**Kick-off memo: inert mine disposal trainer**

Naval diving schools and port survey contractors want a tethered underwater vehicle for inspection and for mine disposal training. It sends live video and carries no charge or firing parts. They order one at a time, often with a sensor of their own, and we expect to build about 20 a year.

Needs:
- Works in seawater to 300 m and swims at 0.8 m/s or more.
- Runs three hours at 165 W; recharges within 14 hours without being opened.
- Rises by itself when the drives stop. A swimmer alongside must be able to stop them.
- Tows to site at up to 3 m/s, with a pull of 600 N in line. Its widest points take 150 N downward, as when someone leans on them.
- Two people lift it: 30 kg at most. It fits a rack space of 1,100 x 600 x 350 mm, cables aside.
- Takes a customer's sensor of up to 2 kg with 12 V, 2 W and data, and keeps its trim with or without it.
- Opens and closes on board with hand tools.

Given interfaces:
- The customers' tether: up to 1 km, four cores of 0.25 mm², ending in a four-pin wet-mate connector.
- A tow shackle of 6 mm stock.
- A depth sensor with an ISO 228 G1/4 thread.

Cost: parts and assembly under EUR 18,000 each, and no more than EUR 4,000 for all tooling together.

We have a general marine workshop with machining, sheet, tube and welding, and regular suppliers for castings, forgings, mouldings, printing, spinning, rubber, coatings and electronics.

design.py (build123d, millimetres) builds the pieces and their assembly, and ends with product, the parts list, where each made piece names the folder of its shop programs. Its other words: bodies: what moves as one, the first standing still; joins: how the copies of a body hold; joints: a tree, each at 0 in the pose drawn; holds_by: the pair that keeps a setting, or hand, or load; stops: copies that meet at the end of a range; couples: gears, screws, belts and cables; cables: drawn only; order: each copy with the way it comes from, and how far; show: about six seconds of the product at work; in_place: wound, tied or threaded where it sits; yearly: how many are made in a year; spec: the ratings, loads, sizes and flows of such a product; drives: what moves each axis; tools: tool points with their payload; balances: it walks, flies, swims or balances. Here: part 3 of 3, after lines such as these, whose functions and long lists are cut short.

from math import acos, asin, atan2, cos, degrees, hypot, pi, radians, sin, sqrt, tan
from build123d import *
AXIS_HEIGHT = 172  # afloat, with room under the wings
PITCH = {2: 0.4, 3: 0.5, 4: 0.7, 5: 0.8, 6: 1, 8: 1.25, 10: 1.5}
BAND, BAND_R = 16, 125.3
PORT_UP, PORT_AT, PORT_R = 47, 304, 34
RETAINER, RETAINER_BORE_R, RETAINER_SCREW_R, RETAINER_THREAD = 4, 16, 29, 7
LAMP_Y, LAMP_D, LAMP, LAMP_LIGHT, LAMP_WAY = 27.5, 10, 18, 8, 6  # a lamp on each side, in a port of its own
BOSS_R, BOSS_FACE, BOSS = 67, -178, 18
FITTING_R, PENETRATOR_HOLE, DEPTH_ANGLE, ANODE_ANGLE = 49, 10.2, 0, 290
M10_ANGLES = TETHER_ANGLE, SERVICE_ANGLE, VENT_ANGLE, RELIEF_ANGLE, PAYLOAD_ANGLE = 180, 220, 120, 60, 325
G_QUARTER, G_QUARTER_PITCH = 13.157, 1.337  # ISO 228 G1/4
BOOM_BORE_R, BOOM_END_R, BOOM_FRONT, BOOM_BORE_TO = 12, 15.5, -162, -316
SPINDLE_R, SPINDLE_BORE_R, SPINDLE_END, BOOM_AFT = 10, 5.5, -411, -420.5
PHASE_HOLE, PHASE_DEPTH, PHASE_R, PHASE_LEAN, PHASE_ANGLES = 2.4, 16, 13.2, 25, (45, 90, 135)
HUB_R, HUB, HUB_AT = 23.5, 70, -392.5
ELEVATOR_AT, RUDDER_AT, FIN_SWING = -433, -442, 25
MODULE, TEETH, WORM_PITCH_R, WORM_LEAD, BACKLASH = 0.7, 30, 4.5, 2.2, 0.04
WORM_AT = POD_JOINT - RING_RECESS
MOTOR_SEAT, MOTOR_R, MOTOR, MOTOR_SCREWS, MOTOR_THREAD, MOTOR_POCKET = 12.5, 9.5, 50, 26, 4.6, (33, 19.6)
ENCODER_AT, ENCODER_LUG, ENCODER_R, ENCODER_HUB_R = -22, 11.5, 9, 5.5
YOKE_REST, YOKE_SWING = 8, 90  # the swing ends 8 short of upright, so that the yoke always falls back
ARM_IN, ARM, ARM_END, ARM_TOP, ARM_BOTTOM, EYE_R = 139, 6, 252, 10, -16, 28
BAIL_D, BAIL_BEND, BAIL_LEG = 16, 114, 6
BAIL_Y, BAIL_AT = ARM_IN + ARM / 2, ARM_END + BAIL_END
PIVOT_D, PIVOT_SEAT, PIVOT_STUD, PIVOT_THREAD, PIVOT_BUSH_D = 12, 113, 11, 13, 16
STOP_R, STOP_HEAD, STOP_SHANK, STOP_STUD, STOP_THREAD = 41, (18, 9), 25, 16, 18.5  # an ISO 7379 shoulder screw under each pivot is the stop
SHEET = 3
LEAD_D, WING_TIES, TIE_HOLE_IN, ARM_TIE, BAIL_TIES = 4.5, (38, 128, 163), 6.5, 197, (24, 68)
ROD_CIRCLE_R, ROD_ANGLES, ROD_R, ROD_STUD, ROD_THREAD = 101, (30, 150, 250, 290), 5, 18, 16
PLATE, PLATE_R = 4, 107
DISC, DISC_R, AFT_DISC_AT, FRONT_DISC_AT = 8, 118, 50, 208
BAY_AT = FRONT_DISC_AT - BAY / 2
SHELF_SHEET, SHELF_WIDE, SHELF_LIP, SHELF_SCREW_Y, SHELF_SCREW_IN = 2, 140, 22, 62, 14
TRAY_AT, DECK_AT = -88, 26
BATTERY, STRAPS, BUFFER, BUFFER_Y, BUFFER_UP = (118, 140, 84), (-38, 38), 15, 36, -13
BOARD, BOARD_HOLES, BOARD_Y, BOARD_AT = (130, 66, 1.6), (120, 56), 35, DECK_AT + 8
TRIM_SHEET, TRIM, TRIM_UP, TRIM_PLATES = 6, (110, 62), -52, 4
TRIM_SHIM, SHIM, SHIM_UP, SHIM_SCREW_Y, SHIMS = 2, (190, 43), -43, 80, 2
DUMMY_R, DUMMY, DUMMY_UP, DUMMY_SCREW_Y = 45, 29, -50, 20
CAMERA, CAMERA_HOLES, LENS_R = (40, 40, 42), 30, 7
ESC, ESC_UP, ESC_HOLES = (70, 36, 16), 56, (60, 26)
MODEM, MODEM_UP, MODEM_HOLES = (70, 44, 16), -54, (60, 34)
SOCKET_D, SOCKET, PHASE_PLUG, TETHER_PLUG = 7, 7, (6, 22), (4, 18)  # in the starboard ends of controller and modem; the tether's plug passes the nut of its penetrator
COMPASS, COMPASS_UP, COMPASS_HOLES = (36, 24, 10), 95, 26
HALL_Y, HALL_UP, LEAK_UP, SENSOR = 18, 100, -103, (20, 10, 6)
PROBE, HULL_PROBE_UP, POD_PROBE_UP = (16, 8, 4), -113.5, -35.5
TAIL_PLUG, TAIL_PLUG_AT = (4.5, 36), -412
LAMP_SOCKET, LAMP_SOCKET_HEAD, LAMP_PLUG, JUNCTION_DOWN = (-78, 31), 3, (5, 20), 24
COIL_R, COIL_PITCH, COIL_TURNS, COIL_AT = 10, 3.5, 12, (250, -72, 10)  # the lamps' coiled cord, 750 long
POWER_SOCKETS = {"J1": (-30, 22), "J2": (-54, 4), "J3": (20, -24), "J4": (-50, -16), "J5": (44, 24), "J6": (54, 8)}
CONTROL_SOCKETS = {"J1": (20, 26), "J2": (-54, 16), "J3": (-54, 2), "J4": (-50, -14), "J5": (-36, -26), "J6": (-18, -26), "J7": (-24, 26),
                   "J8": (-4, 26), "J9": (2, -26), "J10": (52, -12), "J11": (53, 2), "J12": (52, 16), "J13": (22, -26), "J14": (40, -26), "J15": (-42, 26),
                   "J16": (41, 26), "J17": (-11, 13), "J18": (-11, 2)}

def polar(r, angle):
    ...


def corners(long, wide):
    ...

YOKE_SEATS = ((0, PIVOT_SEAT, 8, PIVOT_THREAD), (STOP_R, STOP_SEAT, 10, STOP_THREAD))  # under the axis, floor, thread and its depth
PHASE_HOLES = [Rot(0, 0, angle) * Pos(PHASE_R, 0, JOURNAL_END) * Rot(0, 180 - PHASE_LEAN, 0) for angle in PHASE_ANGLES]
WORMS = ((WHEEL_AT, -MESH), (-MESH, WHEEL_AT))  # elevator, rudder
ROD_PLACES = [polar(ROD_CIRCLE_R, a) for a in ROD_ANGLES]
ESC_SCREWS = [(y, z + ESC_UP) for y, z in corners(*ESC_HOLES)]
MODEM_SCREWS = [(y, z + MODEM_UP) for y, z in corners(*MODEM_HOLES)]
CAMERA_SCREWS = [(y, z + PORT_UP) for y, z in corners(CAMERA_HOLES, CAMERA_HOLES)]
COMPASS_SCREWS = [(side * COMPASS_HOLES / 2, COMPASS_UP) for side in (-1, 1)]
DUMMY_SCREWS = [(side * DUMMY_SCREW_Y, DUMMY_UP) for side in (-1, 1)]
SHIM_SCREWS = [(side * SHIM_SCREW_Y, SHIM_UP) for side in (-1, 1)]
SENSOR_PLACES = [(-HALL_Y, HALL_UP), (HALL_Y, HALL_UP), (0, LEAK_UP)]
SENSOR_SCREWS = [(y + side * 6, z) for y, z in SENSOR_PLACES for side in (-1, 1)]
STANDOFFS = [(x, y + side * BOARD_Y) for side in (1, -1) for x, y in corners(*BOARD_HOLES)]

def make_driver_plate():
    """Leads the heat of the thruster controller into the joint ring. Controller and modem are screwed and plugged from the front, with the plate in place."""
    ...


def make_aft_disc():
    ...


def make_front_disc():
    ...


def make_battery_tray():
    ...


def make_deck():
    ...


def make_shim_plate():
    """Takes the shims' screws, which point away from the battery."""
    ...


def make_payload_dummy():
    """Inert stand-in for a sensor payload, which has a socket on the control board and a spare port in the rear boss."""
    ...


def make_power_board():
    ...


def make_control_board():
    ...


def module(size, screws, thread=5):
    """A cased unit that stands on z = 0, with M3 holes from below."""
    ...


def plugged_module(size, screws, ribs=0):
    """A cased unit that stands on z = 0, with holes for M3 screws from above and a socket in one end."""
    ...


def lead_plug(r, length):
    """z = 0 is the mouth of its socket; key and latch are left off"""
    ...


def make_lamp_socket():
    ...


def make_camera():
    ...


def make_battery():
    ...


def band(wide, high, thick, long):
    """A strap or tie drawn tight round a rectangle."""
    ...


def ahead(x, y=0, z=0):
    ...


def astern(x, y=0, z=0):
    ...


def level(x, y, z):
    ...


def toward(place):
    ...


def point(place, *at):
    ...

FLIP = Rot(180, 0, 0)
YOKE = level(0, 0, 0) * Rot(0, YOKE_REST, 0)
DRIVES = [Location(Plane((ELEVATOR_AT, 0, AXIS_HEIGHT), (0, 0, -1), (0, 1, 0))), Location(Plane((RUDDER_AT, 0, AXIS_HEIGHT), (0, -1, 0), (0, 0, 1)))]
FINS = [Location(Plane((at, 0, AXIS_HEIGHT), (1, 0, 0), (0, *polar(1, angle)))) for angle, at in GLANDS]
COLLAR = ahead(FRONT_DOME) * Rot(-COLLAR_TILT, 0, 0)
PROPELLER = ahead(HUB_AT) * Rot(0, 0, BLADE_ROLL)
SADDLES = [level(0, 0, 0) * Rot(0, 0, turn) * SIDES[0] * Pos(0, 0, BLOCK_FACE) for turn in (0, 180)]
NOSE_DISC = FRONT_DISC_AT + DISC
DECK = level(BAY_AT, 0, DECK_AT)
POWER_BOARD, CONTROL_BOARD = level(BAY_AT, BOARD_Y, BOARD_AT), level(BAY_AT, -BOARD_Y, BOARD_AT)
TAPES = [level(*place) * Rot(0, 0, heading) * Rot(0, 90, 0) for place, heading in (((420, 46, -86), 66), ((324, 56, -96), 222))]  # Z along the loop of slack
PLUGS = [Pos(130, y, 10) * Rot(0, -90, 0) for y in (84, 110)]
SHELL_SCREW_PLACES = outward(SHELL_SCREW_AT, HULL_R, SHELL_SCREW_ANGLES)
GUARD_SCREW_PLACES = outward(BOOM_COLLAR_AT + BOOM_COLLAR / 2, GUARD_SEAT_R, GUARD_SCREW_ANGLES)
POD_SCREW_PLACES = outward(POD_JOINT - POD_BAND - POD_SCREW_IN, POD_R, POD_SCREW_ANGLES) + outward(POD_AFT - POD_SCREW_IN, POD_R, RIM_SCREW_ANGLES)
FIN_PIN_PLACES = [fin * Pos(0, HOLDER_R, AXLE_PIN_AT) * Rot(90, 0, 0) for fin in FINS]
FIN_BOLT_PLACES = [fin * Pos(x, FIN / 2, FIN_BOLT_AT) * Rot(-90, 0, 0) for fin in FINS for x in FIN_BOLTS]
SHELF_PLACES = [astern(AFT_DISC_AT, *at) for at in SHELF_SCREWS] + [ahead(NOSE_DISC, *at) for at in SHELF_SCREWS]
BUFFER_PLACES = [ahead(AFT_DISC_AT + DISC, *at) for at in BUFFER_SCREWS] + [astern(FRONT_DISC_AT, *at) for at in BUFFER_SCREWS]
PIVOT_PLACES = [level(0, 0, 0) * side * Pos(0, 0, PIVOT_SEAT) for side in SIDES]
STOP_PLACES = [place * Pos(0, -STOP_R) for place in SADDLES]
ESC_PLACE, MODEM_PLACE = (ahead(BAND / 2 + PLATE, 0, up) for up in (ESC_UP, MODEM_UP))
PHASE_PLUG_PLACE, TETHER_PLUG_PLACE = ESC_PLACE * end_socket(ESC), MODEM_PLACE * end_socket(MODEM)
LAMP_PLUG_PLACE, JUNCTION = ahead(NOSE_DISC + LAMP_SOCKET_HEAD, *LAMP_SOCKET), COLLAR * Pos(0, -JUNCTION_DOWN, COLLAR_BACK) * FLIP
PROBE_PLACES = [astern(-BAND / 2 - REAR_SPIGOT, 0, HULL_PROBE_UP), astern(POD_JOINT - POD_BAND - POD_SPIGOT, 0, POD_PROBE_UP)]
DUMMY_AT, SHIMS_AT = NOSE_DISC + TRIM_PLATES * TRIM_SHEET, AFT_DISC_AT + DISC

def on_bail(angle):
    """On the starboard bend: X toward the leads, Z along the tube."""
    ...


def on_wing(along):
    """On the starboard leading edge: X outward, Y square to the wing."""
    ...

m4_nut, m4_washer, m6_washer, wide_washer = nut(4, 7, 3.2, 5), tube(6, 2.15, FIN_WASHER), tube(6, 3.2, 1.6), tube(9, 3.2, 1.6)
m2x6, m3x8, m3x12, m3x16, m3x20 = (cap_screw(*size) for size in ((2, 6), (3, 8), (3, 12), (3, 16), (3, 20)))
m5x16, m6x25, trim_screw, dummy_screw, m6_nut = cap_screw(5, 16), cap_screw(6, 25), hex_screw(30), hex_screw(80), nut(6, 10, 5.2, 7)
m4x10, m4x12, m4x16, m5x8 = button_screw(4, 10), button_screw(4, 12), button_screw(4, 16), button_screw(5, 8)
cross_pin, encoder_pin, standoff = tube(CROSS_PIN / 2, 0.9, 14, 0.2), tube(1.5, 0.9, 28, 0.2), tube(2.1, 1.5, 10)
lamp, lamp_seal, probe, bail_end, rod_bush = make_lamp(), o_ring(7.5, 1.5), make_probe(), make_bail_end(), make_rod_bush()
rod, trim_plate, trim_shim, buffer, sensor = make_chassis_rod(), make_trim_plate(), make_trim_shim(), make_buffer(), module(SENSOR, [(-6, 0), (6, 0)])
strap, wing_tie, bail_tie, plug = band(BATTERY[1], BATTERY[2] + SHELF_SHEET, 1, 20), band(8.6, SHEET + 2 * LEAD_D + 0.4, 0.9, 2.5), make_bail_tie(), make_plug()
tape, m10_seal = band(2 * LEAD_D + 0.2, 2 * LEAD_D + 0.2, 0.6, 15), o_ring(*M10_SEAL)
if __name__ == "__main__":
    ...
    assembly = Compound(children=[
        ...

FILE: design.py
        *[on_wing(s) * Pos(-1.7, ARM_TOP + SHEET / 2 - LEAD_D - 0.2) * wing_tie for s in WING_TIES],  # Wing tie
        YOKE * Pos(ARM_TIE, -BAIL_Y - LEAD_D / 2 - 0.1, (ARM_TOP + ARM_BOTTOM) / 2) * Rot(0, 90, 0) * band(ARM_TOP - ARM_BOTTOM, ARM + LEAD_D + 0.2, 0.9, 3),  # Arm tie-1
        *[on_bail(angle) * bail_tie for angle in BAIL_TIES],  # Bail tie
        *[place * tape for place in TAPES],  # Loop tape
        PLUGS[0] * plug,  # Surface plug-1
        PLUGS[1] * plug,  # Service plug-1
        ahead(BAND / 2) * make_driver_plate(),  # Driver plate-1
        ESC_PLACE * plugged_module(ESC, corners(*ESC_HOLES), ribs=9),  # Thruster controller-1
        MODEM_PLACE * plugged_module(MODEM, corners(*MODEM_HOLES)),  # Tether modem-1
        *[ahead(BAND / 2 + PLATE + size[2], *at) * m3x20 for size, screws in ((ESC, ESC_SCREWS), (MODEM, MODEM_SCREWS)) for at in screws],  # Module screw
        PHASE_PLUG_PLACE * lead_plug(*PHASE_PLUG),  # Phase plug-1
        TETHER_PLUG_PLACE * lead_plug(*TETHER_PLUG),  # Tether plug-1
        *[ahead(BAND / 2 + PLATE, *at) * rod for at in ROD_PLACES],  # Chassis rod
        ahead(AFT_DISC_AT) * make_aft_disc(),  # Aft disc-1
        *[ahead(AFT_DISC_AT + DISC, *at) * sensor for at in SENSOR_PLACES[:2]],  # Hall switch
        ahead(AFT_DISC_AT + DISC, *SENSOR_PLACES[2]) * sensor,  # Leak probe-1
        *[place * probe for place in PROBE_PLACES],  # Bilge probe
        *[astern(AFT_DISC_AT, *at) * m3x12 for at in SENSOR_SCREWS],  # Sensor screw
        ahead(FRONT_DISC_AT) * make_front_disc(),  # Front disc-1
        *[ahead(FRONT_DISC_AT, *at) * rod_bush for at in ROD_PLACES],  # Rod bush
        ahead(NOSE_DISC, *LAMP_SOCKET) * make_lamp_socket(),  # Lamp socket-1
        LAMP_PLUG_PLACE * lead_plug(*LAMP_PLUG),  # Lamp plug-1
        *[ahead(NOSE_DISC, *at) * wide_washer for at in ROD_PLACES],  # Rod washer
        *[ahead(NOSE_DISC + 1.6, *at) * m6x25 for at in ROD_PLACES],  # Rod screw
        level(BAY_AT, 0, TRAY_AT) * make_battery_tray(),  # Battery tray-1
        DECK * FLIP * make_deck(),  # Deck-1
        *[place * m4x16 for place in SHELF_PLACES],  # Shelf screw
        *[place * Pos(0, 0, -DISC - SHELF_SHEET) * FLIP * m4_nut for place in SHELF_PLACES],  # Shelf nut
        level(BAY_AT, 0, TRAY_AT + SHELF_SHEET) * make_battery(),  # Battery-1
        *[place * buffer for place in BUFFER_PLACES],  # Battery buffer
        *[place * Pos(0, 0, -DISC) * FLIP * m4x12 for place in BUFFER_PLACES],  # Buffer screw
        *[ahead(BAY_AT + x, 0, TRAY_AT + (SHELF_SHEET + BATTERY[2]) / 2) * strap for x in STRAPS],  # Battery strap
        *[DECK * Pos(*at, -SHELF_SHEET) * standoff for at in STANDOFFS],  # Standoff
        POWER_BOARD * make_power_board(),  # Power board-1
        CONTROL_BOARD * make_control_board(),  # Control board-1
        *[level(BAY_AT + x, y, BOARD_AT + BOARD[2]) * m3x8 for x, y in STANDOFFS],  # Board screw
        *[ahead(SHIMS_AT + k * TRIM_SHIM, 0, SHIM_UP) * trim_shim for k in range(SHIMS)],  # Trim shim
        astern(AFT_DISC_AT, 0, SHIM_UP) * make_shim_plate(),  # Shim plate-1
        *[ahead(SHIMS_AT + SHIMS * TRIM_SHIM, *at) * trim_screw for at in SHIM_SCREWS],  # Trim screw
        *[ahead(NOSE_DISC + k * TRIM_SHEET) * trim_plate for k in range(TRIM_PLATES)],  # Trim plate
        ahead(DUMMY_AT, 0, DUMMY_UP) * make_payload_dummy(),  # Payload dummy-1
        *[astern(FRONT_DISC_AT, *at) * m6_washer for at in DUMMY_SCREWS],  # Dummy washer
        *[astern(FRONT_DISC_AT - 1.6, *at) * dummy_screw for at in DUMMY_SCREWS],  # Dummy screw
        *[ahead(DUMMY_AT + DUMMY, *at) * m6_nut for at in DUMMY_SCREWS],  # Trim nut
        ahead(NOSE_DISC, 0, PORT_UP) * make_camera(),  # Camera-1
        *[astern(FRONT_DISC_AT, *at) * m3x12 for at in CAMERA_SCREWS],  # Camera screw
        astern(FRONT_DISC_AT, 0, COMPASS_UP) * module(COMPASS, [(y, 0) for y, _ in COMPASS_SCREWS]),  # Compass-1
        *[ahead(NOSE_DISC, *at) * m3x12 for at in COMPASS_SCREWS],  # Compass screw
    ])


# ---------------------------------------------------------------- product

YELLOW, DARK = "#ecea1c paint", "#161412 anodised aluminium"
AL, SHEET_AL, STAINLESS, ACETAL = "aluminium 6061-T6", "aluminium 5052-H32", "stainless steel 316", "acetal (POM)"
FORE, AFT, ABOVE, BELOW, PORT, STARBOARD = [1, 0, 0], [-1, 0, 0], [0, 0, 1], [0, 0, -1], [0, 1, 0], [0, -1, 0]


def made(name, material, finish, *threads):
    return {name: {"folder": name.lower().replace(" ", "_"), "material": material, "finish": finish} | ({"threads": list(threads)} if threads else {})}


def bought(name, what, **more):
    return {name: {"bought": what} | more}


def a4(name, what):
    return bought(name, what, material=STAINLESS, finish="stainless steel")


def thread(male, size, start, end, pitch=None):
    return {"male": male, "d": size, "pitch": pitch or PITCH[size], "from": list(start), "to": list(end)}


def from_below(places, depth=5):
    return [thread(False, 3, (*at, 0), (*at, depth)) for at in places]


def copies(name, first, last=None):
    return [f"{name}-{k}" for k in (range(first, last + 1) if last else range(1, first + 1))]


def put(names, way, travel, **more):
    return {"put": [names] if isinstance(names, str) else names, "from": way, "travel": travel} | more


def each(name, places, travel, way=1, first=1):
    """One step for each copy, along its own axis."""
    return [put(f"{name}-{k}", [way * v for v in toward(place)], travel) for k, place in enumerate(places, first)]


def bearing(name, k):
    return [f"{name} outer-{k}", f"{name} inner-{k}"]


def scaled(way, length):
    return [round(v * length, 3) for v in way]


def at(x, y, z, way=None):
    """A cable's point on the hull, with z from the axis."""
    return ["hull", [round(x, 1), round(y, 1), round(AXIS_HEIGHT + z, 1)]] + ([way] if way else [])


def socket(board, reference, way):
    """The end of a cable on its plug, and the way it runs there."""
    x, y = (POWER_SOCKETS if board is POWER_BOARD else CONTROL_SOCKETS)[reference]
    return ["hull", point(board, x, y, BOARD[2] + 7), way]


def cable(d, finish, *through):
    return {"d": d, "finish": finish, "through": list(through)}


def outside_lead(k, angle):
    """From a penetrator round the stern, past the pivot, along wing, arm and bail, and through the loop of slack to its plug."""
    y, z = polar(FITTING_R, angle)
    drop, side = k * (LEAD_D + 0.1), (k - 0.5) * (LEAD_D + 0.1)
    under = ARM_TOP - LEAD_D / 2 - 0.15 - drop
    stern = [at(BOSS_FACE + 30, y, z, AFT), at(BOSS_FACE - 20, y, z, AFT), at(-220, y - 22, z - 6), at(-200, -98, -22 - 3 * drop), at(-140, -120, -30 - drop), at(-85, -128, -40 - drop), at(-45, -120, -68 - drop),
             at(-4, -128, -69 - drop), at(9, -162, -50 - drop)]
    yoke = [point(YOKE, 10, -205, -14 - drop), point(YOKE, 10, -243, -2 - drop),
            *[point(on_wing(s), 0.3, under, 0) for s in (WING_TIES[2] + 4, WING_TIES[2] - 8, WING_TIES[1], 84, WING_TIES[0], 16)],
            point(YOKE, 172, -149, 3 - drop), point(YOKE, ARM_TIE, -ARM_IN - ARM - LEAD_D / 2 - 0.1, -1 - drop), point(YOKE, 236, -151, -5 - drop),
            *[point(on_bail(a), BAIL_D / 2 + LEAD_D / 2 - 0.2, -side, 0) for a in (4, BAIL_TIES[0], 46, BAIL_TIES[1])]]

    def free(*points):
        return [at(x, y, z - drop) for x, y, z in points]

    def taped(place, turn):
        return [["hull", point(place, side, (0.5 - turn) * (LEAD_D + 0.1), z), toward(place)] for z in (-7, 7)]

    loop = [*free((396, 4, -80)), *taped(TAPES[0], 0), *free((422, 80, -84), (388, 92, -88)), *taped(TAPES[1], 0),
            *free((272, -15, -116), (224, -92, -100), (236, -160, -82), (274, -177, -78), (320, -139, -78), (371, -62, -80), (406, 4, -86)),
            *taped(TAPES[0], 1), *free((430, 84, -86), (390, 102, -90)), *taped(TAPES[1], 1), *free((262, 56 + 20 * k, -136))]
    return stern + [["tow yoke", p] for p in yoke] + loop + [["hull", point(PLUGS[k], 0, 0, -50), AFT], ["hull", point(PLUGS[k], 0, 0, 0), AFT]]


def down_the_boom(y, z, lane):
    """From above the deck through the aft disc, the driver plate and the boom to the tail plug, with slack to draw that out."""
    return [at(54, lane, 52), at(28, lane, 26), at(6, 0.8 * lane, 8), at(-50, 0.6 * lane + 2 * y, 2 * z - 40), at(-100, 0.2 * lane + 2 * y, 2 * z - 32), at(-150, y, z, AFT), at(-280, y, z, AFT),
            at(TAIL_PLUG_AT + TAIL_PLUG[1], y, z, AFT)]

def out_of_the_boom(y, z):
    return [at(TAIL_PLUG_AT, y, z, AFT), at(BOOM_AFT, y, z, AFT)]


def phase_wire(angle, hole):
    """From its plug back through the driver plate, with slack to draw the plug out past the joint ring."""
    place, lane = ahead(0) * hole, 2.1 * (angle - 90) / 45
    slack = [at(x, y, z + lane) for x, y, z in ((8, -66, ESC_UP), (-14, -64, 58), (-42, -38, 76), (-48, 14, 84), (-64, 56, 66), (-98, 48, 46), (-124, 10, 22))]
    return cable(1.9, "black rubber", ["hull", point(PHASE_PLUG_PLACE, 0, lane, PHASE_PLUG[1]), STARBOARD], *slack, *[at(x, *polar(6.5, angle), AFT) for x in (BOOM_FRONT + 6, BOOM_BORE_TO + 10)],
                 *[["hull", point(place, 0, 0, up), toward(place)] for up in (2 - PHASE_DEPTH, 0, 5.5)])


def tether_loop():
    """From its plug back through the driver plate, and through one turn of slack in the rear shell."""
    turn = [(4, -68, -54), (-30, -66, -56), (-72, -62, -54), (-104, -62, -22), (-92, -66, 18), (-58, -72, 22), (-40, -80, -4), (-58, -82, -28), (-92, -76, -22), (-120, -56, -4)]
    return [["hull", point(TETHER_PLUG_PLACE, 0, 0, TETHER_PLUG[1]), STARBOARD], *[at(*p) for p in turn]]


def lamp_cord():
    """Coiled, so that it follows the front shell all the way off the chassis and stows itself; it is then unplugged from the front disc."""
    x, y, z = COIL_AT
    coil = [at(x + polar(COIL_R, -angle)[0], y + COIL_PITCH * angle / 360, z + polar(COIL_R, -angle)[1]) for angle in range(0, 360 * COIL_TURNS - 45, 45)]
    return cable(3, "black rubber", ["hull", point(LAMP_PLUG_PLACE, 0, 0, LAMP_PLUG[1]), FORE], at(254, -75, 25), *coil, at(266, -26, 13), at(280, -19, 3),
                 ["hull", point(JUNCTION, -PROBE[0] / 2, 0, PROBE[2] / 2), PORT])


def lamp_lead(side):
    return cable(2.4, "black rubber", *[at(x, side * LAMP_Y, PORT_UP, AFT) for x in (PORT_AT - RETAINER - LAMP, 270)], at(261, side * LAMP_Y, 38), at(268, side * 19, 26), at(278, side * 7, 16),
                 ["hull", point(JUNCTION, side * 4, -PROBE[1] / 2, PROBE[2] / 2), [round(v, 4) for v in JUNCTION.y_axis.direction]])


# Where the pod's leads lie in the spindle: elevator and rudder motor, their encoders, and the probe
LANES = [(1, -2.3), (-2.3, 1), (0, 2.7), (2.6, 0.6), (-1.8, -1.8)]
LOCKED = " with thread lock"
FIN_MOTOR = "DC gear motor 19 mm, planetary, 12 V 0.65 A, 20:1, 300 rpm, 0.15 N m, with flange, pilot 10 h8, tang shaft and suppression"
HUB_MOTOR = "frameless brushless outrunner motor 41 x 46, bore 20, potted for flooded running, 24 V 150 W, 0.5 N m, 2300 rpm, sensorless"
ENCODER = "bearingless magnetic ring encoder, 12 bit, analogue output, 5 V, bore 8"

product = {
    "name": "Tethered underwater inspection vehicle (inert mine disposal trainer)",
    "yearly": 20,
    "pieces": {
        **made("Joint ring", AL, DARK, *[thread(False, 6, (*p, BAND / 2), (*p, -BAND / 2)) for p in ROD_PLACES],
               *[thread(False, size, (s * floor, -down, 0), (s * (floor - depth), -down, 0)) for s in (1, -1) for down, floor, size, depth in YOKE_SEATS]),
        **made("Front shell", SHEET_AL, YELLOW), **made("Rear shell", SHEET_AL, YELLOW), **made("Nose collar", AL, YELLOW), **made("Rear boss", AL, YELLOW),
        **made("Window", "acrylic", "clear"), **made("Window retainer", ACETAL, "black plastic"),
        **made("Boom", AL, YELLOW), **made("Boom flange", AL, YELLOW), **made("Boom collar", AL, DARK), **made("Pod collar", AL, DARK),
        **made("Front sleeve", STAINLESS, "stainless steel"), **made("Aft sleeve", STAINLESS, "stainless steel"), **made("Bail end", STAINLESS, "stainless steel"), **made("Rod bush", AL, "aluminium"),
        **made("Pod nose", AL, YELLOW), **made("Pod ring", AL, DARK), **made("Pod tube", AL, YELLOW),
        **made("Pod cone", AL, DARK), **made("Pivot block", AL, DARK),
        **made("Worm", "alloy steel 42CrMo4", "steel"), **made("Wheel hub", STAINLESS, "stainless steel"), **made("Fin axle", STAINLESS, "stainless steel"),
        **made("Fin bush", ACETAL, "black plastic"), **made("Fin holder", AL, DARK), **made("Fin", "PC", "clear"),
        **made("Propeller", "PA12", YELLOW), **made("Propeller guard", "PA12", "black plastic"), **made("Front propeller bush", ACETAL, "black plastic"), **made("Aft propeller bush", ACETAL, "black plastic"),
        **made("Yoke arm", STAINLESS, "stainless steel"), **made("Tow bail", STAINLESS, "stainless steel"), **made("Tow eye", STAINLESS, "stainless steel"),
        **made("Pivot pin", STAINLESS, "stainless steel", thread(True, 8, (0, 0, -2.5), (0, 0, -PIVOT_STUD))), **made("Pivot bush", ACETAL, "black plastic"),
        **made("Starboard wing", SHEET_AL, "#a89670 anodised aluminium"), **made("Port wing", SHEET_AL, "#a89670 anodised aluminium"), **made("Aft wing plate", SHEET_AL, "#a89670 anodised aluminium"),
        **made("Starboard tip plate", SHEET_AL, "#d8781e paint"), **made("Port tip plate", SHEET_AL, "#d8781e paint"),
        **made("Driver plate", SHEET_AL, "aluminium"), **made("Aft disc", ACETAL, "white plastic"), **made("Front disc", ACETAL, "white plastic"),
        **made("Chassis rod", AL, "aluminium", thread(True, 6, (0, 0, -2), (0, 0, -ROD_STUD))), **made("Trim shim", STAINLESS, "stainless steel"), **made("Shim plate", STAINLESS, "stainless steel"),
        **made("Battery tray", SHEET_AL, "aluminium"), **made("Deck", SHEET_AL, "aluminium"), **made("Trim plate", STAINLESS, "stainless steel"), **made("Payload dummy", "brass C360", "brass"),
        **made("Power board", "FR4", "green"), **made("Control board", "FR4", "green"),
        **{name: {"bought": f"ORING {size}", "material": "rubber NBR"} for name, size in (
            ("Joint O-ring", "230x3.5"), ("Window O-ring", "36x1.5"), ("Boom O-ring", "28.5x1.5"), ("Pod O-ring", "78x2"), ("Pod face O-ring", "78x2"), ("Axle O-ring", "8x1.5"),
            ("Fitting O-ring", "11x1.5"), ("Depth sensor O-ring", "14x1.5"), ("Spindle O-ring", "13.5x1.5"), ("Lamp O-ring", "7.5x1.5"))},
        **a4("Shell screw", "ISO10642 M4x10"), **a4("Retainer screw", "ISO10642 M3x10"), **a4("Pod screw", "ISO10642 M3x8" + LOCKED), **a4("Anode screw", "ISO4762 M5x16"), **a4("Flange screw", "ISO4762 M5x16" + LOCKED),
        **a4("Collar screw", "ISO4026 M4x6" + LOCKED), **a4("Guard screw", "ISO7380 M4x10" + LOCKED), **a4("Pod lock screw", "ISO4026 M4x8" + LOCKED), **a4("Ring screw", "ISO4762 M3x16" + LOCKED), **a4("Motor screw", "ISO4762 M2x6" + LOCKED),
        **a4("Clamp screw", "ISO4762 M5x20" + LOCKED), **a4("Sleeve pin", "spring pin ISO 8752 2 x 6"), **a4("Buffer screw", "ISO7380 M4x12" + LOCKED),
        **a4("Bond screw", "ISO10642 M4x10"), **a4("Shell key", "ISO2338 4x10"), **a4("Flange dowel", "ISO2338 4x10"),
        **bought("Stop screw", "shoulder screw ISO 7379 12 x 25, M10" + LOCKED, material=STAINLESS, finish="stainless steel", threads=[thread(True, 10, (0, 0, -STOP_SHANK), (0, 0, -STOP_SHANK - STOP_STUD))]),
        **bought("Pivot washer", "polymer thrust washer 12 x 24 x 1.5", material=ACETAL, finish="black plastic"),
        **bought("Stop buffer", "polyurethane buffer sleeve 18 x 24 x 9, 90 Shore A", material="TPU", finish="black rubber"),
        **bought("Back-up ring", "PTFE back-up ring 8 x 10.4 x 0.8", material="PTFE", finish="white plastic"),
        **bought("Worm wheel", "throated worm wheel, module 0.7, 30 teeth, for a single-start worm of 9 mm, bore 13.5", material="phosphor bronze", finish="bronze"),
        **bought("Tolerance ring", "tolerance ring 12 x 6, slips at 3 N m", material="stainless spring steel 301", finish="stainless steel", grams=0.4),
        **a4("Ring dowel", "ISO2338 3x8"), **a4("Wheel screw", "ISO4762 M3x12" + LOCKED), **a4("Holder pin", "spring pin ISO 8752 3 x 14"), **a4("Encoder pin", "spring pin ISO 8752 3 x 28"),
        **a4("Fin washer", "ISO7093 M4"), **a4("Fin bolt", "ISO7380 M4x16"), **a4("Fin nut", "ISO10511 M4"), **a4("Tow pin", "ISO4762 M8x30"), **a4("Tow pin nut", "ISO7040 M8"),
        **a4("Wing bolt", "ISO7380 M5x8" + LOCKED), **a4("Lap screw", "ISO7380 M4x12"), **a4("Lap nut", "ISO10511 M4"), **a4("Tip screw", "ISO7380 M4x16"), **a4("Tip nut", "ISO10511 M4"),
        **a4("Module screw", "ISO4762 M3x20" + LOCKED), **a4("Board screw", "ISO4762 M3x8"), **a4("Sensor screw", "ISO4762 M3x12"), **a4("Camera screw", "ISO4762 M3x12"), **a4("Compass screw", "ISO4762 M3x12"),
        **a4("Rod washer", "ISO7093 M6"), **a4("Rod screw", "ISO4762 M6x25" + LOCKED), **a4("Shelf screw", "ISO7380 M4x16"), **a4("Shelf nut", "ISO10511 M4"),
        **a4("Trim screw", "ISO4017 M6x30"), **a4("Trim nut", "ISO7040 M6"),
        **a4("Dummy washer", "ISO7089 M6"), **a4("Dummy screw", "ISO4017 M6x80"), **a4("Penetrator nut", "ISO4035 M10"), **bought("Standoff", "STANDOFF M3x10"),
        **{f"{end} worm bearing {ring}": {"bought": "BEARING 686"} for end in ("Front", "Rear") for ring in ("outer", "inner")},
        **{name: {"bought": what, "material": STAINLESS, "finish": "stainless steel", "grams": 36, "threads": [thread(True, 10, (0, 0, 0), (0, 0, -26))]} for name, what in (
            ("Penetrator", "potted cable penetrator M10 with strain relief, 500 m"), ("Vacuum port", "vacuum port M10 with check valve and cap"), ("Relief valve", "pressure relief valve M10"),
            ("Payload port plug", "blanking penetrator M10"))},
        **bought("Depth sensor", "depth and temperature sensor G1/4, 50 bar, I2C, 5 V", material=STAINLESS, finish="stainless steel", grams=35,
                 threads=[thread(True, G_QUARTER, (0, 0, 0), (0, 0, -16), G_QUARTER_PITCH)]),
        **bought("Anode", "zinc button anode 22 x 8", material="zinc", finish="zinc", grams=20),
        **bought("Fin gearmotor", FIN_MOTOR, finish="steel", grams=65), **bought("Fin gearmotor shaft", FIN_MOTOR, finish="steel", grams=0.6),
        **bought("Fin encoder", ENCODER, finish="black plastic", grams=3), **bought("Fin encoder hub", ENCODER, finish="brass", grams=2),
        **bought("Thruster stator", HUB_MOTOR, finish="black plastic", grams=170), **bought("Thruster rotor", HUB_MOTOR, finish="stainless steel", grams=92),
        **bought("Stator potting", "marine epoxy potting compound", finish="black plastic", grams=3),
        **bought("Phase plug", "keyed latching plug, 3 pins, 15 A", finish="#e8d820 plastic", grams=4), **bought("Tether plug", "keyed latching plug, 4 pins, 8 mm", finish="black plastic", grams=2),
        **bought("Lamp plug", "keyed latching plug, 2 pins, 3 A, on a coiled cord", finish="black plastic", grams=3),
        **bought("Lamp socket", "keyed panel socket M8 x 1, 2 pins, 3 A", material="PA6", finish="black plastic", grams=1, threads=[thread(True, 8, (0, 0, 0), (0, 0, -DISC), 1)]),
        **bought("Lamp junction", "self-adhesive potted splice for three leads of two cores", finish="black plastic", grams=1),
        **bought("Tail plug", "keyed in-line plug and socket, 12 pins, 2 A, 9 mm", finish="black plastic", grams=6),
        **bought("Thruster controller", "sensorless brushless motor controller, 50 V 12 A, 300 W", finish="#28408c anodised aluminium", grams=70),
        **bought("Tether modem", "tether modem for video and serial data, 12 V 3 W", finish="aluminium", grams=75),
        **bought("Camera", "low-light video camera, 12 V 2 W", finish="black plastic", grams=110, threads=from_below(corners(CAMERA_HOLES, CAMERA_HOLES), 6)),
        **bought("Lamp", "potted LED lamp 10 x 18 with driver, 500 m, 12 V 1.5 W", finish="black plastic", grams=4),
        **bought("Compass", "tilt-compensated compass with inertial unit and cabin pressure sensor, I2C, 5 V", finish="#b02020 plastic", grams=15, threads=from_below([(y, 0) for y, _ in COMPASS_SCREWS])),
        **bought("Hall switch", "Hall switch, open collector, 5 V", finish="black plastic", grams=3, threads=from_below([(-6, 0), (6, 0)])),
        **bought("Leak probe", "leak probe, two electrodes", finish="#2060c0 plastic", grams=3, threads=from_below([(-6, 0), (6, 0)])),
        **bought("Bilge probe", "self-adhesive leak probe, two electrodes", finish="#2060c0 plastic", grams=1),
        **bought("Battery", "lithium-ion battery pack 25.2 V 20 Ah (504 Wh, 29.4 V when full) with protection board, 20 A fuse, thermistor, enable loop and a charging port of its own", finish="#2050a8 plastic", grams=3200),
        **bought("Battery buffer", "rubber buffer 15 x 15 with one M4 insert", material="rubber NR", finish="black rubber", grams=5, threads=[thread(False, 4, (0, 0, 0), (0, 0, 5))]),
        **bought("Battery strap", "webbing strap 20 x 1 with hook and loop", material="fabric", finish="black fabric", grams=9),
        **{name: {"bought": f"cable tie {size}", "material": "PA6", "finish": "black plastic", "grams": 0.3} for name, size in (("Wing tie", "2.5 x 100"), ("Arm tie", "3 x 150"), ("Bail tie", "3 x 100"))},
        **bought("Loop tape", "PVC tape 15 mm", material="PVC", finish="#e8d820 plastic", grams=0.5),
        **bought("Surface plug", "wet-mate cable plug, 4 pins, 20 mm", material="rubber CR", finish="black rubber", grams=22),
        **bought("Service plug", "wet-mate cable plug, 5 pins, 20 mm", material="rubber CR", finish="black rubber", grams=22),
    },
    "bodies": {
        "hull": [],
        "tow yoke": [*copies("Yoke arm", 2), "Tow bail-1", *copies("Bail end", 2), "Tow eye-1", "Tow pin-1", "Tow pin nut-1", *copies("Pivot bush", 2), "Starboard wing-1", "Port wing-1", *copies("Aft wing plate", 2),
                     "Starboard tip plate-1", "Port tip plate-1", *copies("Wing bolt", 8), *copies("Lap screw", 10), *copies("Lap nut", 10), *copies("Tip screw", 4), *copies("Tip nut", 4),
                     *copies("Wing tie", 3), "Arm tie-1", *copies("Bail tie", 2), *copies("Anode", 3, 4), *copies("Anode screw", 3, 4)],
        **{name: [f"{piece}-{k}" for piece in ("Fin axle", "Worm wheel", "Wheel hub", "Tolerance ring", "Wheel screw", "Fin encoder hub")]
           + [c for piece in ("Fin holder", "Holder pin", "Fin") for c in copies(piece, 2 * k - 1, 2 * k)]
           + [c for piece in ("Fin washer", "Fin bolt", "Fin nut") for c in copies(piece, 6 * k - 5, 6 * k)] for k, name in ((1, "elevator"), (2, "rudder"))},
        **{f"{name} worm": [f"{piece}-{k}" for piece in ("Worm", "Front worm bearing inner", "Rear worm bearing inner", "Fin gearmotor shaft")] for k, name in ((1, "elevator"), (2, "rudder"))},
        "propeller": ["Propeller-1", "Thruster rotor-1", "Front propeller bush-1", "Aft propeller bush-1"],
    },
    "joins": [
        # TIG welds
        ["Nose collar-1", "Front shell-1", "weld"], ["Rear boss-1", "Rear shell-1", "weld"], ["Boom flange-1", "Boom-1", "weld"], ["Tow eye-1", "Tow bail-1", "weld"],
        *[[f"Bail end-{k}", other, "weld"] for k in (1, 2) for other in (f"Yoke arm-{k}", "Tow bail-1")],
        # Epoxy; the encoders take a retaining compound that wicks in once the axle is in place
        ["Joint ring-1", "Rear shell-1", "glue"], ["Thruster stator-1", "Boom-1", "glue"], ["Stator potting-1", "Boom-1", "glue"], ["Propeller-1", "Thruster rotor-1", "glue"],
        ["Bilge probe-1", "Joint ring-1", "glue"], ["Bilge probe-2", "Pod ring-1", "glue"], ["Lamp junction-1", "Nose collar-1", "glue"], *[[f"Stop buffer-{k}", f"Stop screw-{k}", "glue"] for k in (1, 2)],
        *[[f"{a}-{k}", f"{b}-{k}", "glue"] for k in (1, 2) for a, b in (("Fin encoder hub", "Fin axle"), ("Fin encoder", "Encoder pin"))],
        *[[c, "Joint ring-1", "glue"] for c in copies("Pivot pin", 2)],
        ["Pod collar-1", "Pod nose-1", "clamp"],
        *[[f"{end} propeller bush-1", "Propeller-1", "press"] for end in ("Front", "Aft")], ["Shell key-1", "Joint ring-1", "press"], ["Flange dowel-1", "Rear boss-1", "press"],
        *[[f"{a}-{k}", f"{b}-{k}", "press"] for k in (1, 2) for a, b in (("Front worm bearing inner", "Worm"), ("Rear worm bearing inner", "Worm"), ("Pivot bush", "Yoke arm"),
                                                                         ("Tolerance ring", "Wheel hub"), ("Tolerance ring", "Worm wheel"))],
        *[[c, "Pod nose-1", "press"] for c in copies("Encoder pin", 2) + copies("Fin bush", 4) + ["Ring dowel-1"]],
        *[[f"Holder pin-{k}", f"Fin axle-{(k + 1) // 2}", "press"] for k in (1, 2, 3, 4)], *[[c, "Deck-1", "press"] for c in copies("Standoff", 8)],
        ["Sleeve pin-1", "Boom collar-1", "press"], ["Sleeve pin-2", "Pod collar-1", "press"], *[[c, "Front disc-1", "press"] for c in copies("Rod bush", 4)],
        # Plugs, pushed into their sockets
        ["Phase plug-1", "Thruster controller-1", "press"], ["Tether plug-1", "Tether modem-1", "press"], ["Lamp plug-1", "Lamp socket-1", "press"],
        *[[c, held, "tie"] for c in copies("Battery strap", 2) for held in ("Battery-1", "Battery tray-1")],
        *[[c, "Starboard wing-1", "linked"] for c in copies("Wing tie", 3)], ["Arm tie-1", "Yoke arm-1", "tie"], *[[c, "Tow bail-1", "tie"] for c in copies("Bail tie", 2)],
    ],
    "joints": [
        # The yoke follows the tow line freely, and its weight lays it back on its stop when the line slackens. The fins' range is the controller's
        {"name": "tow yoke", "type": "hinge", "on": "hull", "moves": "tow yoke", "at": [0, 0, AXIS_HEIGHT], "axis": STARBOARD, "range": [0, YOKE_SWING], "holds_by": "load"},
        *[{"name": name, "type": "hinge", "on": "hull", "moves": name, "at": point(drive, 0, 0, 0), "axis": toward(drive), "range": [-FIN_SWING, FIN_SWING]} for name, drive in zip(("elevator", "rudder"), DRIVES)],
        *[{"name": f"{name} worm", "type": "hinge", "on": "hull", "moves": f"{name} worm", "at": point(ahead(WORM_AT, *p), 0, 0, 0), "axis": FORE} for name, p in zip(("elevator", "rudder"), WORMS)],
        {"name": "propeller", "type": "hinge", "on": "hull", "moves": "propeller", "at": point(PROPELLER, 0, 0, HUB / 2), "axis": AFT},
    ],
    "stops": [{"joint": "tow yoke", "at": end, "between": ["Yoke arm-1", "Stop buffer-1"]} for end in (0, YOKE_SWING)],
    "couples": [{"follows": f"{name} worm", "drive": name, "ratio": ratio, "between": [f"Worm-{k}", f"Worm wheel-{k}"]} for k, name, ratio in ((1, "elevator", TEETH), (2, "rudder", -TEETH))],
    # Fins: 0.15 N m x 30 gives 1.35 N m at a worm efficiency of only 0.3, and 2.2 at the bridges' limit of 1 A
    # Propeller: 92 across, 2,300 rpm, 32 N at the bollard, of which the pod behind it takes 5, before the guard's loss
    # Diving: at 1 m/s the wings, on their stop, press down with about 8 N against 3 N of buoyancy, and the elevator sets the slope. For a deep tow the line runs level to the ship's
    # depressor weight, which is no part of the vehicle; the wings turn with the line, and so steer it to the depressor's depth
    "drives": [
        *[{"joint": name, "by": [f"Fin gearmotor-{k}", f"Fin gearmotor shaft-{k}"], "rated": 1.0, "peak": 2.0, "speed": 60} for k, name in ((1, "elevator"), (2, "rudder"))],
        {"joint": "propeller", "by": ["Thruster stator-1", "Thruster rotor-1"], "rated": 0.5, "peak": 0.7, "speed": 13800},
    ],
    # A payload of 2 kg takes the place of the dummy and of some trim
    "tools": [{"on": "Payload dummy-1", "at": point(ahead(DUMMY_AT, 0, DUMMY_UP), 0, 0, DUMMY / 2), "payload_kg": 2}],
    "balances": True,  # it swims; on deck it needs a cradle, which is no part of it
    # Rails. Battery, 25.2 V, 29.4 V when full, fused at 20 A in the pack and at 15 A behind power board J1.
    #   Service lead, on power J5: two cores charge the pack at 2 A through fuse F2, diode D4 and J6 to its charging port. They feed no rail, and the pack never feeds them.
    #   The other two go on by J6 to the pack's enable loop, which is the main switch: the pack gives no power until the surface unit closes it.
    #   While a charger is connected, Q3 holds the drives off, even with that loop closed.
    #   Switched 25.2 V, 6 A, 9 A at peak (MOSFET Q1, closed only while the run line is high): power J2 to the thruster controller, and by the phase plug on it to three wires of 1 mm2 in the boom.
    #   Switched 12 V, 2 A (U2): power J3 to control J1, bridges U2 and U3, control J2 and J3 to the elevator and rudder gearmotors (0.65 A, 1 A at peak).
    #   12 V, 1 A (U1): tether modem on power J4; camera on control J11; both lamps on control J10, switched by Q1 of that board, by the socket in the front disc;
    #   0.2 A and the I2C bus for a payload on J16.
    #   5 V, 1 A (U4 of the control board): controller; encoders on J5 and J6; depth sensor on J7; compass on J12; modem data on J4; throttle on J15;
    #   leak probes on J13 (bow), J17 (stern) and J18 (pod). All leads of the pod pass the tail plug.
    #   Stop: a magnet held on top of the hull closes either Hall switch (J8, J9), which pulls the run line down by wire, and the controller keeps it down.
    #   The surface stop button, a lost link or a leak does so through the controller. The two lamps on the boards serve on the bench, with the hull open.
    #   Plugs: motor and charging leads are JST XA, 12 V leads XH, sensors and data PH, throttle and Hall switches ZH; leads that share series and pin count share their pin-out.
    #   The service lead's plug has five pins, one of them blank, so that the charger does not fit the tether's plug of four.
    "cables": [
        cable(LEAD_D, "#ff6a10 plastic", *tether_loop(), *outside_lead(0, TETHER_ANGLE)),
        cable(LEAD_D, "#ffc414 plastic", socket(POWER_BOARD, "J5", ABOVE), at(BAY_AT + 28, 50, 68), at(110, 34, 80), at(58, 34, 76), at(41, 33, 58), at(36, 35, 32), at(20, 38, 10), at(0, 36, 0), at(-40, 4, -14), at(-90, -30, -12),
              *outside_lead(1, SERVICE_ANGLE)),
        cable(3, "white plastic", socket(POWER_BOARD, "J6", ABOVE), at(BAY_AT + 52, 56, 54), at(BAY_AT + 44, 76, 44), at(BAY_AT + 36, 82, 0, BELOW), at(BAY_AT + 36, BATTERY[1] / 2, -14, STARBOARD)),
        cable(5, "red plastic", at(BAY_AT + 8, BATTERY[1] / 2, -30, PORT), at(BAY_AT + 8, 90, -8, ABOVE), at(BAY_AT + 6, 77, 46), at(BAY_AT - 12, 66, 68), socket(POWER_BOARD, "J1", BELOW)),
        cable(4, "red plastic", socket(POWER_BOARD, "J2", ABOVE), at(62, 46, 62), at(36, 60, ESC_UP, AFT), at(20, 44, ESC_UP, STARBOARD), at(20, ESC[0] / 2, ESC_UP, STARBOARD)),
        cable(4, "grey plastic", socket(POWER_BOARD, "J3", ABOVE), at(BAY_AT + 20, 12, 56), at(BAY_AT + 20, 0, 68), at(BAY_AT + 20, -11, 56), socket(CONTROL_BOARD, "J1", BELOW)),
        cable(2.5, "red plastic", socket(POWER_BOARD, "J4", ABOVE), at(70, 19, 56), at(50, 19, 50), at(34, 20, 22), at(22, 20, -14), at(20, 20, MODEM_UP + MODEM[1] / 2, BELOW)),
        cable(2.5, "blue plastic", socket(CONTROL_BOARD, "J4", ABOVE), at(70, -50, 56), at(50, -52, 48), at(32, -48, 14), at(22, -30, -14), at(20, -22, MODEM_UP + MODEM[1] / 2, BELOW)),
        cable(2, "white plastic", socket(CONTROL_BOARD, "J15", ABOVE), at(78, -14, 68), at(52, -20, 80), at(30, -22, 88, AFT), at(20, -22, ESC_UP + ESC[1] / 2, BELOW)),
        *[phase_wire(angle, hole) for angle, hole in zip(PHASE_ANGLES, PHASE_HOLES)],
        cable(2, "red plastic", socket(CONTROL_BOARD, "J2", ABOVE), at(70, -19, 54), *down_the_boom(*LANES[0], -18)),
        cable(2, "red plastic", socket(CONTROL_BOARD, "J3", ABOVE), at(70, -31, 54), *down_the_boom(*LANES[1], -28)),
        cable(1.5, "grey plastic", socket(CONTROL_BOARD, "J5", ABOVE), at(82, -54, 62), *down_the_boom(*LANES[2], -40)),
        cable(1.5, "grey plastic", socket(CONTROL_BOARD, "J6", ABOVE), at(94, -50, 68), *down_the_boom(*LANES[3], -35)),
        cable(1.5, "blue plastic", socket(CONTROL_BOARD, "J18", ABOVE), at(96, -26, 62), *down_the_boom(*LANES[4], -23)),
        cable(2, "red plastic", *out_of_the_boom(*LANES[0]), at(-432, -5, -9), at(-447, -8, -12, AFT), at(-486, -8, -12, AFT), at(-502, WORMS[0][0] - MOTOR_R, WORMS[0][1], PORT)),
        cable(2, "red plastic", *out_of_the_boom(*LANES[1]), at(-431, -8, -7), at(-447, -12, -8, AFT), at(-486, -12, -8, AFT), at(-502, WORMS[1][0], WORMS[1][1] - MOTOR_R, ABOVE)),
        cable(1.5, "grey plastic", *out_of_the_boom(*LANES[2]), at(-425, -9, 1), at(ELEVATOR_AT + 6, ENCODER_AT + 3, -4.5, STARBOARD)),
        cable(1.5, "grey plastic", *out_of_the_boom(*LANES[3]), at(-426.5, 2, -6), at(-431, -2, -12), at(RUDDER_AT + 5, -5.8, ENCODER_AT + 3, BELOW)),
        cable(1.5, "blue plastic", *out_of_the_boom(*LANES[4]), at(-431, -9, -11), at(-449, -14, -14, AFT), at(-480, -14, -14, AFT), at(-487, -16, -23), at(-485, -15, -32),
              ["hull", point(PROBE_PLACES[1], PROBE[0] / 2, 0, PROBE[2] / 2), PORT]),
        cable(1.5, "blue plastic", socket(CONTROL_BOARD, "J17", ABOVE), at(98, -14, 58), at(54, -8, 50), at(26, -6, 22), at(0, -4, -4), at(-26, -24, -34), at(-44, -34, -80), at(-40, -22, -108),
              ["hull", point(PROBE_PLACES[0], PROBE[0] / 2, 0, PROBE[2] / 2), PORT]),
        cable(2.5, "black rubber", socket(CONTROL_BOARD, "J7", ABOVE), at(92, -2, 64), at(54, 6, 54), at(26, 10, 22), at(0, 14, 8), at(-100, 44, 0), at(BOSS_FACE + 16, FITTING_R, 0, AFT)),
        cable(1.5, "black rubber", socket(CONTROL_BOARD, "J8", ABOVE), at(112, 6, 86), at(AFT_DISC_AT + DISC + SENSOR[2], HALL_Y, HALL_UP, AFT)),
        cable(1.5, "black rubber", socket(CONTROL_BOARD, "J9", ABOVE), at(116, -42, 86), at(AFT_DISC_AT + DISC + SENSOR[2], -HALL_Y, HALL_UP, AFT)),
        cable(1.5, "blue plastic", socket(CONTROL_BOARD, "J13", ABOVE), at(152, -69, 54), at(146, -77, 34), at(134, -77, -40), at(128, -76, -84), at(122, -60, -96), at(112, -38, -106), at(92, -12, -105),
              at(AFT_DISC_AT + DISC + SENSOR[2], 0, LEAK_UP, AFT)),
        cable(2.4, "black rubber", socket(CONTROL_BOARD, "J10", ABOVE), at(184, -56, 56), at(186, -71, 50), at(195, -78, 35), at(FRONT_DISC_AT, *LAMP_SOCKET, FORE)),
        lamp_cord(), *[lamp_lead(side) for side in (-1, 1)],
        cable(2.5, "black rubber", socket(CONTROL_BOARD, "J11", ABOVE), at(198, -40, 58), at(222, -42, 58), at(236, -CAMERA[0] / 2, 54, PORT)),
        cable(2, "grey plastic", socket(CONTROL_BOARD, "J12", ABOVE), at(194, -10, 64), at(FRONT_DISC_AT - 5, 0, COMPASS_UP - COMPASS[1] / 2, ABOVE)),
    ],
    "order": [
        put("Rear shell-1", ABOVE, 300), put("Rear boss-1", AFT, 40), put([*copies("Fitting O-ring", 5), "Depth sensor O-ring-1", "Flange dowel-1"], AFT, 15),
        put(["Penetrator-1", "Penetrator-2", "Vacuum port-1", "Relief valve-1", "Payload port plug-1", "Depth sensor-1", "Anode-1"], AFT, 40), put("Anode screw-1", AFT, 25),
        put(copies("Penetrator nut", 5), FORE, 200),
        {"group": "ring", "steps": [put("Joint ring-1", FORE, 100), put("Joint O-ring-1", AFT, 20), put("Joint O-ring-2", FORE, 30), put("Joint O-ring-3", FORE, 20), put("Shell key-1", BELOW, 15),
                                    put("Bilge probe-1", AFT, 10)]},
        put("@ring", FORE, 40), put("Bond screw-1", BELOW, 15),
        {"group": "boom", "steps": [
            put("Boom-1", AFT, 300), put("Boom flange-1", FORE, 35), put("Boom O-ring-1", FORE, 15), put("Boom collar-1", AFT, 130), put("Collar screw-1", BELOW, 10), put("Sleeve pin-1", AFT, 20),
            put("Thruster stator-1", AFT, 100), {"put": ["Stator potting-1"], "in_place": "poured"}]},
        put("@boom", AFT, 40), put(copies("Flange screw", 6), AFT, 25), put("Propeller guard-1", AFT, 130), *each("Guard screw", GUARD_SCREW_PLACES, 15), put("Front sleeve-1", AFT, 110),
        {"group": "propeller", "steps": [put("Propeller-1", AFT, 30), put("Thruster rotor-1", FORE, 70), put("Front propeller bush-1", FORE, 15), put("Aft propeller bush-1", AFT, 15)]},
        put("@propeller", AFT, 110), put("Aft sleeve-1", AFT, 45), put("Spindle O-ring-2", AFT, 15), put("Spindle O-ring-1", AFT, 15), put("Tail plug-1", AFT, 50),
        {"group": "pod", "steps": [
            put("Pod nose-1", AFT, 100), put("Pod collar-1", FORE, 20), put("Clamp screw-1", PORT, 30), put("Sleeve pin-2", FORE, 10), put([*copies("Encoder pin", 2), "Ring dowel-1"], AFT, 45),
            *[step for k in (1, 2) for step in (
                {"group": f"worm {k}", "steps": [put(f"Worm-{k}", AFT, 45), put(bearing("Front worm bearing", k), FORE, 10), put(bearing("Rear worm bearing", k), AFT, 15)]}, put(f"@worm {k}", AFT, 45))],
            *[step for k, drive in enumerate(DRIVES, 1) for step in (
                {"group": f"wheel {k}", "steps": [put(f"{piece}-{k}", scaled(toward(drive), -1), 15) for piece in ("Wheel hub", "Tolerance ring", "Worm wheel")]},
                {"put": [f"@wheel {k}"], "path": [scaled(drive.x_axis.direction, -3.2), scaled(AFT, 45)]})],
            *[put([f"Fin encoder-{k}", f"Fin encoder hub-{k}"], AFT, 40) for k in (1, 2)],
            *each("Fin axle", DRIVES, 120), *[put(c, toward(place), 35) for k, place in enumerate(FINS, 1) for c in (f"Axle O-ring-{2 * k - 1}", f"Back-up ring-{k}", f"Axle O-ring-{2 * k}")],
            *each("Fin bush", FINS, 30), put(copies("Wheel screw", 2), AFT, 35),
            {"group": "pod ring", "steps": [put("Pod ring-1", AFT, 50), put("Pod face O-ring-1", FORE, 10), put("Pod O-ring-1", AFT, 12), put("Bilge probe-2", AFT, 10)]},
            put("@pod ring", AFT, 20), put(copies("Ring screw", 4), AFT, 40),
            *[put([f"Fin gearmotor-{k}", f"Fin gearmotor shaft-{k}"], AFT, 35) for k in (1, 2)], put(copies("Motor screw", 4), AFT, 65),
            put("Pod tube-1", AFT, 60), put("Pod O-ring-2", AFT, 12), put("Pod cone-1", AFT, 25), *each("Pod screw", POD_SCREW_PLACES, 15), put("Anode-2", AFT, 10), put("Anode screw-2", AFT, 25)]},
        put("@pod", AFT, 35), put("Pod lock screw-1", ABOVE, 20),
        put("Driver plate-1", FORE, 70), put(copies("Chassis rod", 4), FORE, 60), put(["Thruster controller-1", "Tether modem-1"], FORE, 200), put(copies("Module screw", 8), FORE, 30),
        {"put": ["Phase plug-1", "Tether plug-1"], "path": [scaled(STARBOARD, 10), scaled(FORE, 200)]},
        {"group": "chassis", "steps": [
            put("Aft disc-1", FORE, 30), put([*copies("Hall switch", 2), "Leak probe-1", *copies("Battery buffer", 2)], FORE, 15), put(copies("Sensor screw", 6) + copies("Buffer screw", 2), AFT, 20),
            put("Battery tray-1", FORE, 20), put(copies("Shelf screw", 2), AFT, 25), put(copies("Shelf nut", 2), FORE, 15),
            {"group": "deck", "steps": [put("Deck-1", ABOVE, 30), put(copies("Standoff", 8), BELOW, 15)]},
            put("@deck", FORE, 20), put(copies("Shelf screw", 3, 4), AFT, 25), put(copies("Shelf nut", 3, 4), FORE, 15),
            put("Shim plate-1", AFT, 10), put(copies("Trim screw", 2), FORE, 35), *[put(c, STARBOARD, 220) for c in copies("Trim shim", SHIMS)],
            {"group": "front disc", "steps": [
                put("Front disc-1", FORE, 30), put(copies("Rod bush", 4), AFT, 15), put("Lamp socket-1", FORE, 15), put(copies("Battery buffer", 3, 4), AFT, 15), put(copies("Buffer screw", 3, 4), FORE, 20),
                put(copies("Dummy washer", 2), AFT, 10), put(copies("Dummy screw", 2), AFT, 90), *[put(c, FORE, 80) for c in copies("Trim plate", TRIM_PLATES)],
                put("Payload dummy-1", FORE, 55), put(copies("Trim nut", 2), FORE, 30), put("Camera-1", FORE, 10), put(copies("Camera screw", 4), AFT, 20),
                put("Compass-1", AFT, 10), put(copies("Compass screw", 2), FORE, 20)]},
            put("@front disc", FORE, 25), put(copies("Shelf screw", 5, 8), FORE, 25), put(copies("Shelf nut", 5, 8), AFT, 15)]},
        put("@chassis", FORE, 200), put(copies("Rod washer", 4), FORE, 10), put(copies("Rod screw", 4), FORE, 30),
        put(["Power board-1", "Control board-1"], ABOVE, 30), put(copies("Board screw", 8), ABOVE, 15), put("Battery-1", PORT, 200), {"put": copies("Battery strap", 2), "in_place": "tied"},
        {"group": "bow", "steps": [put("Front shell-1", FORE, 300), put("Nose collar-1", toward(COLLAR), 70), put("Lamp junction-1", AFT, 290), put("Window O-ring-1", FORE, 60), put("Window-1", FORE, 60),
                                   *[step for k in (1, 2) for step in ({"group": f"lamp {k}", "steps": [put(f"Lamp-{k}", FORE, 20), put(f"Lamp O-ring-{k}", AFT, 15)]}, put(f"@lamp {k}", FORE, 60))],
                                   put("Window retainer-1", FORE, 45), put(copies("Retainer screw", 4), FORE, 45)]},
        put("Lamp plug-1", FORE, 15), put("@bow", FORE, 290), *each("Shell screw", SHELL_SCREW_PLACES, 15),
        *[step for k, place in enumerate(FINS, 1) for step in (
            {"group": f"fin {k}", "steps": [put(f"Fin holder-{k}", toward(place), 20), put(f"Fin-{k}", toward(FIN_BOLT_PLACES[3 * k - 1]), 10),
                                            *[put(copies(piece, 3 * k - 2, 3 * k), scaled(toward(FIN_BOLT_PLACES[3 * k - 1]), way), 20) for piece, way in (("Fin washer", 1), ("Fin bolt", 1), ("Fin nut", -1))]]},
            put(f"@fin {k}", toward(place), 25))],
        *each("Holder pin", FIN_PIN_PLACES, 15, -1),
        {"group": "yoke", "steps": [put("Tow bail-1", ABOVE, 30), put("Tow eye-1", scaled(YOKE.x_axis.direction, 1), 15),
                                    *[put(copies(piece, 2), scaled(YOKE.x_axis.direction, -1), 25) for piece in ("Bail end", "Yoke arm")],
                                    put("Pivot bush-1", PORT, 15), put("Pivot bush-2", STARBOARD, 15), put("Tow pin-1", STARBOARD, 35), put("Tow pin nut-1", PORT, 15)]},
        *each("Pivot block", SADDLES, 20), *each("Stop screw", STOP_PLACES, 50), *each("Stop buffer", STOP_PLACES, 15),
        put("@yoke", FORE, 400), *each("Pivot washer", PIVOT_PLACES, 10), *each("Pivot pin", PIVOT_PLACES, 55),
        *[step for k, (side, way) in enumerate((("Starboard", STARBOARD), ("Port", PORT)), 1) for step in (
            {"group": f"{side} wing", "steps": [put(f"{side} wing-1", ABOVE, 30), put(f"Aft wing plate-{k}", BELOW, 40), put(f"{side} tip plate-1", BELOW, 20),
                                                put(copies("Lap screw", 5 * k - 4, 5 * k) + copies("Tip screw", 2 * k - 1, 2 * k), toward(YOKE), 20),
                                                put(copies("Lap nut", 5 * k - 4, 5 * k) + copies("Tip nut", 2 * k - 1, 2 * k), scaled(toward(YOKE), -1), 15)]},
            put(f"@{side} wing", way, 30), put(copies("Wing bolt", 4 * k - 3, 4 * k), way, 15), put(f"Anode-{k + 2}", way, 10), put(f"Anode screw-{k + 2}", way, 20))],
        {"put": [*copies("Wing tie", 3), "Arm tie-1", *copies("Bail tie", 2)], "in_place": "tied"}, {"put": copies("Loop tape", 2), "in_place": "wound"}, put(["Surface plug-1", "Service plug-1"], STARBOARD, 200),
    ],
    "show": [
        {"move": {"propeller": 720, "tow yoke": 30}, "seconds": 1.2},
        {"move": {"propeller": 1800, "elevator": FIN_SWING, "tow yoke": 60}, "seconds": 1.2, "light": True},
        {"move": {"propeller": 2880, "elevator": -FIN_SWING, "rudder": FIN_SWING}, "seconds": 1.3},
        {"move": {"propeller": 3960, "elevator": 0, "rudder": -FIN_SWING, "tow yoke": 25}, "seconds": 1.3},
        {"move": {"propeller": 4680, "rudder": 0, "tow yoke": 0}, "seconds": 1.0},
    ],
    # The size leaves out the leads and their plugs.
    "spec": {"grams": 24900, "size": [960, 532, 296], "volts": 25.2, "watts": 165, "run_hours": 3, "depth_m": 300, "ip": 68, "use": "underwater, seawater", "celsius": [-10, 45],
             "mates": [["Rear boss-1", "G1/4"]], "loads": [{"on": "Tow eye-1", "newtons": 600, "way": FORE}, {"on": "Starboard wing-1", "newtons": 150, "way": BELOW}]},
}
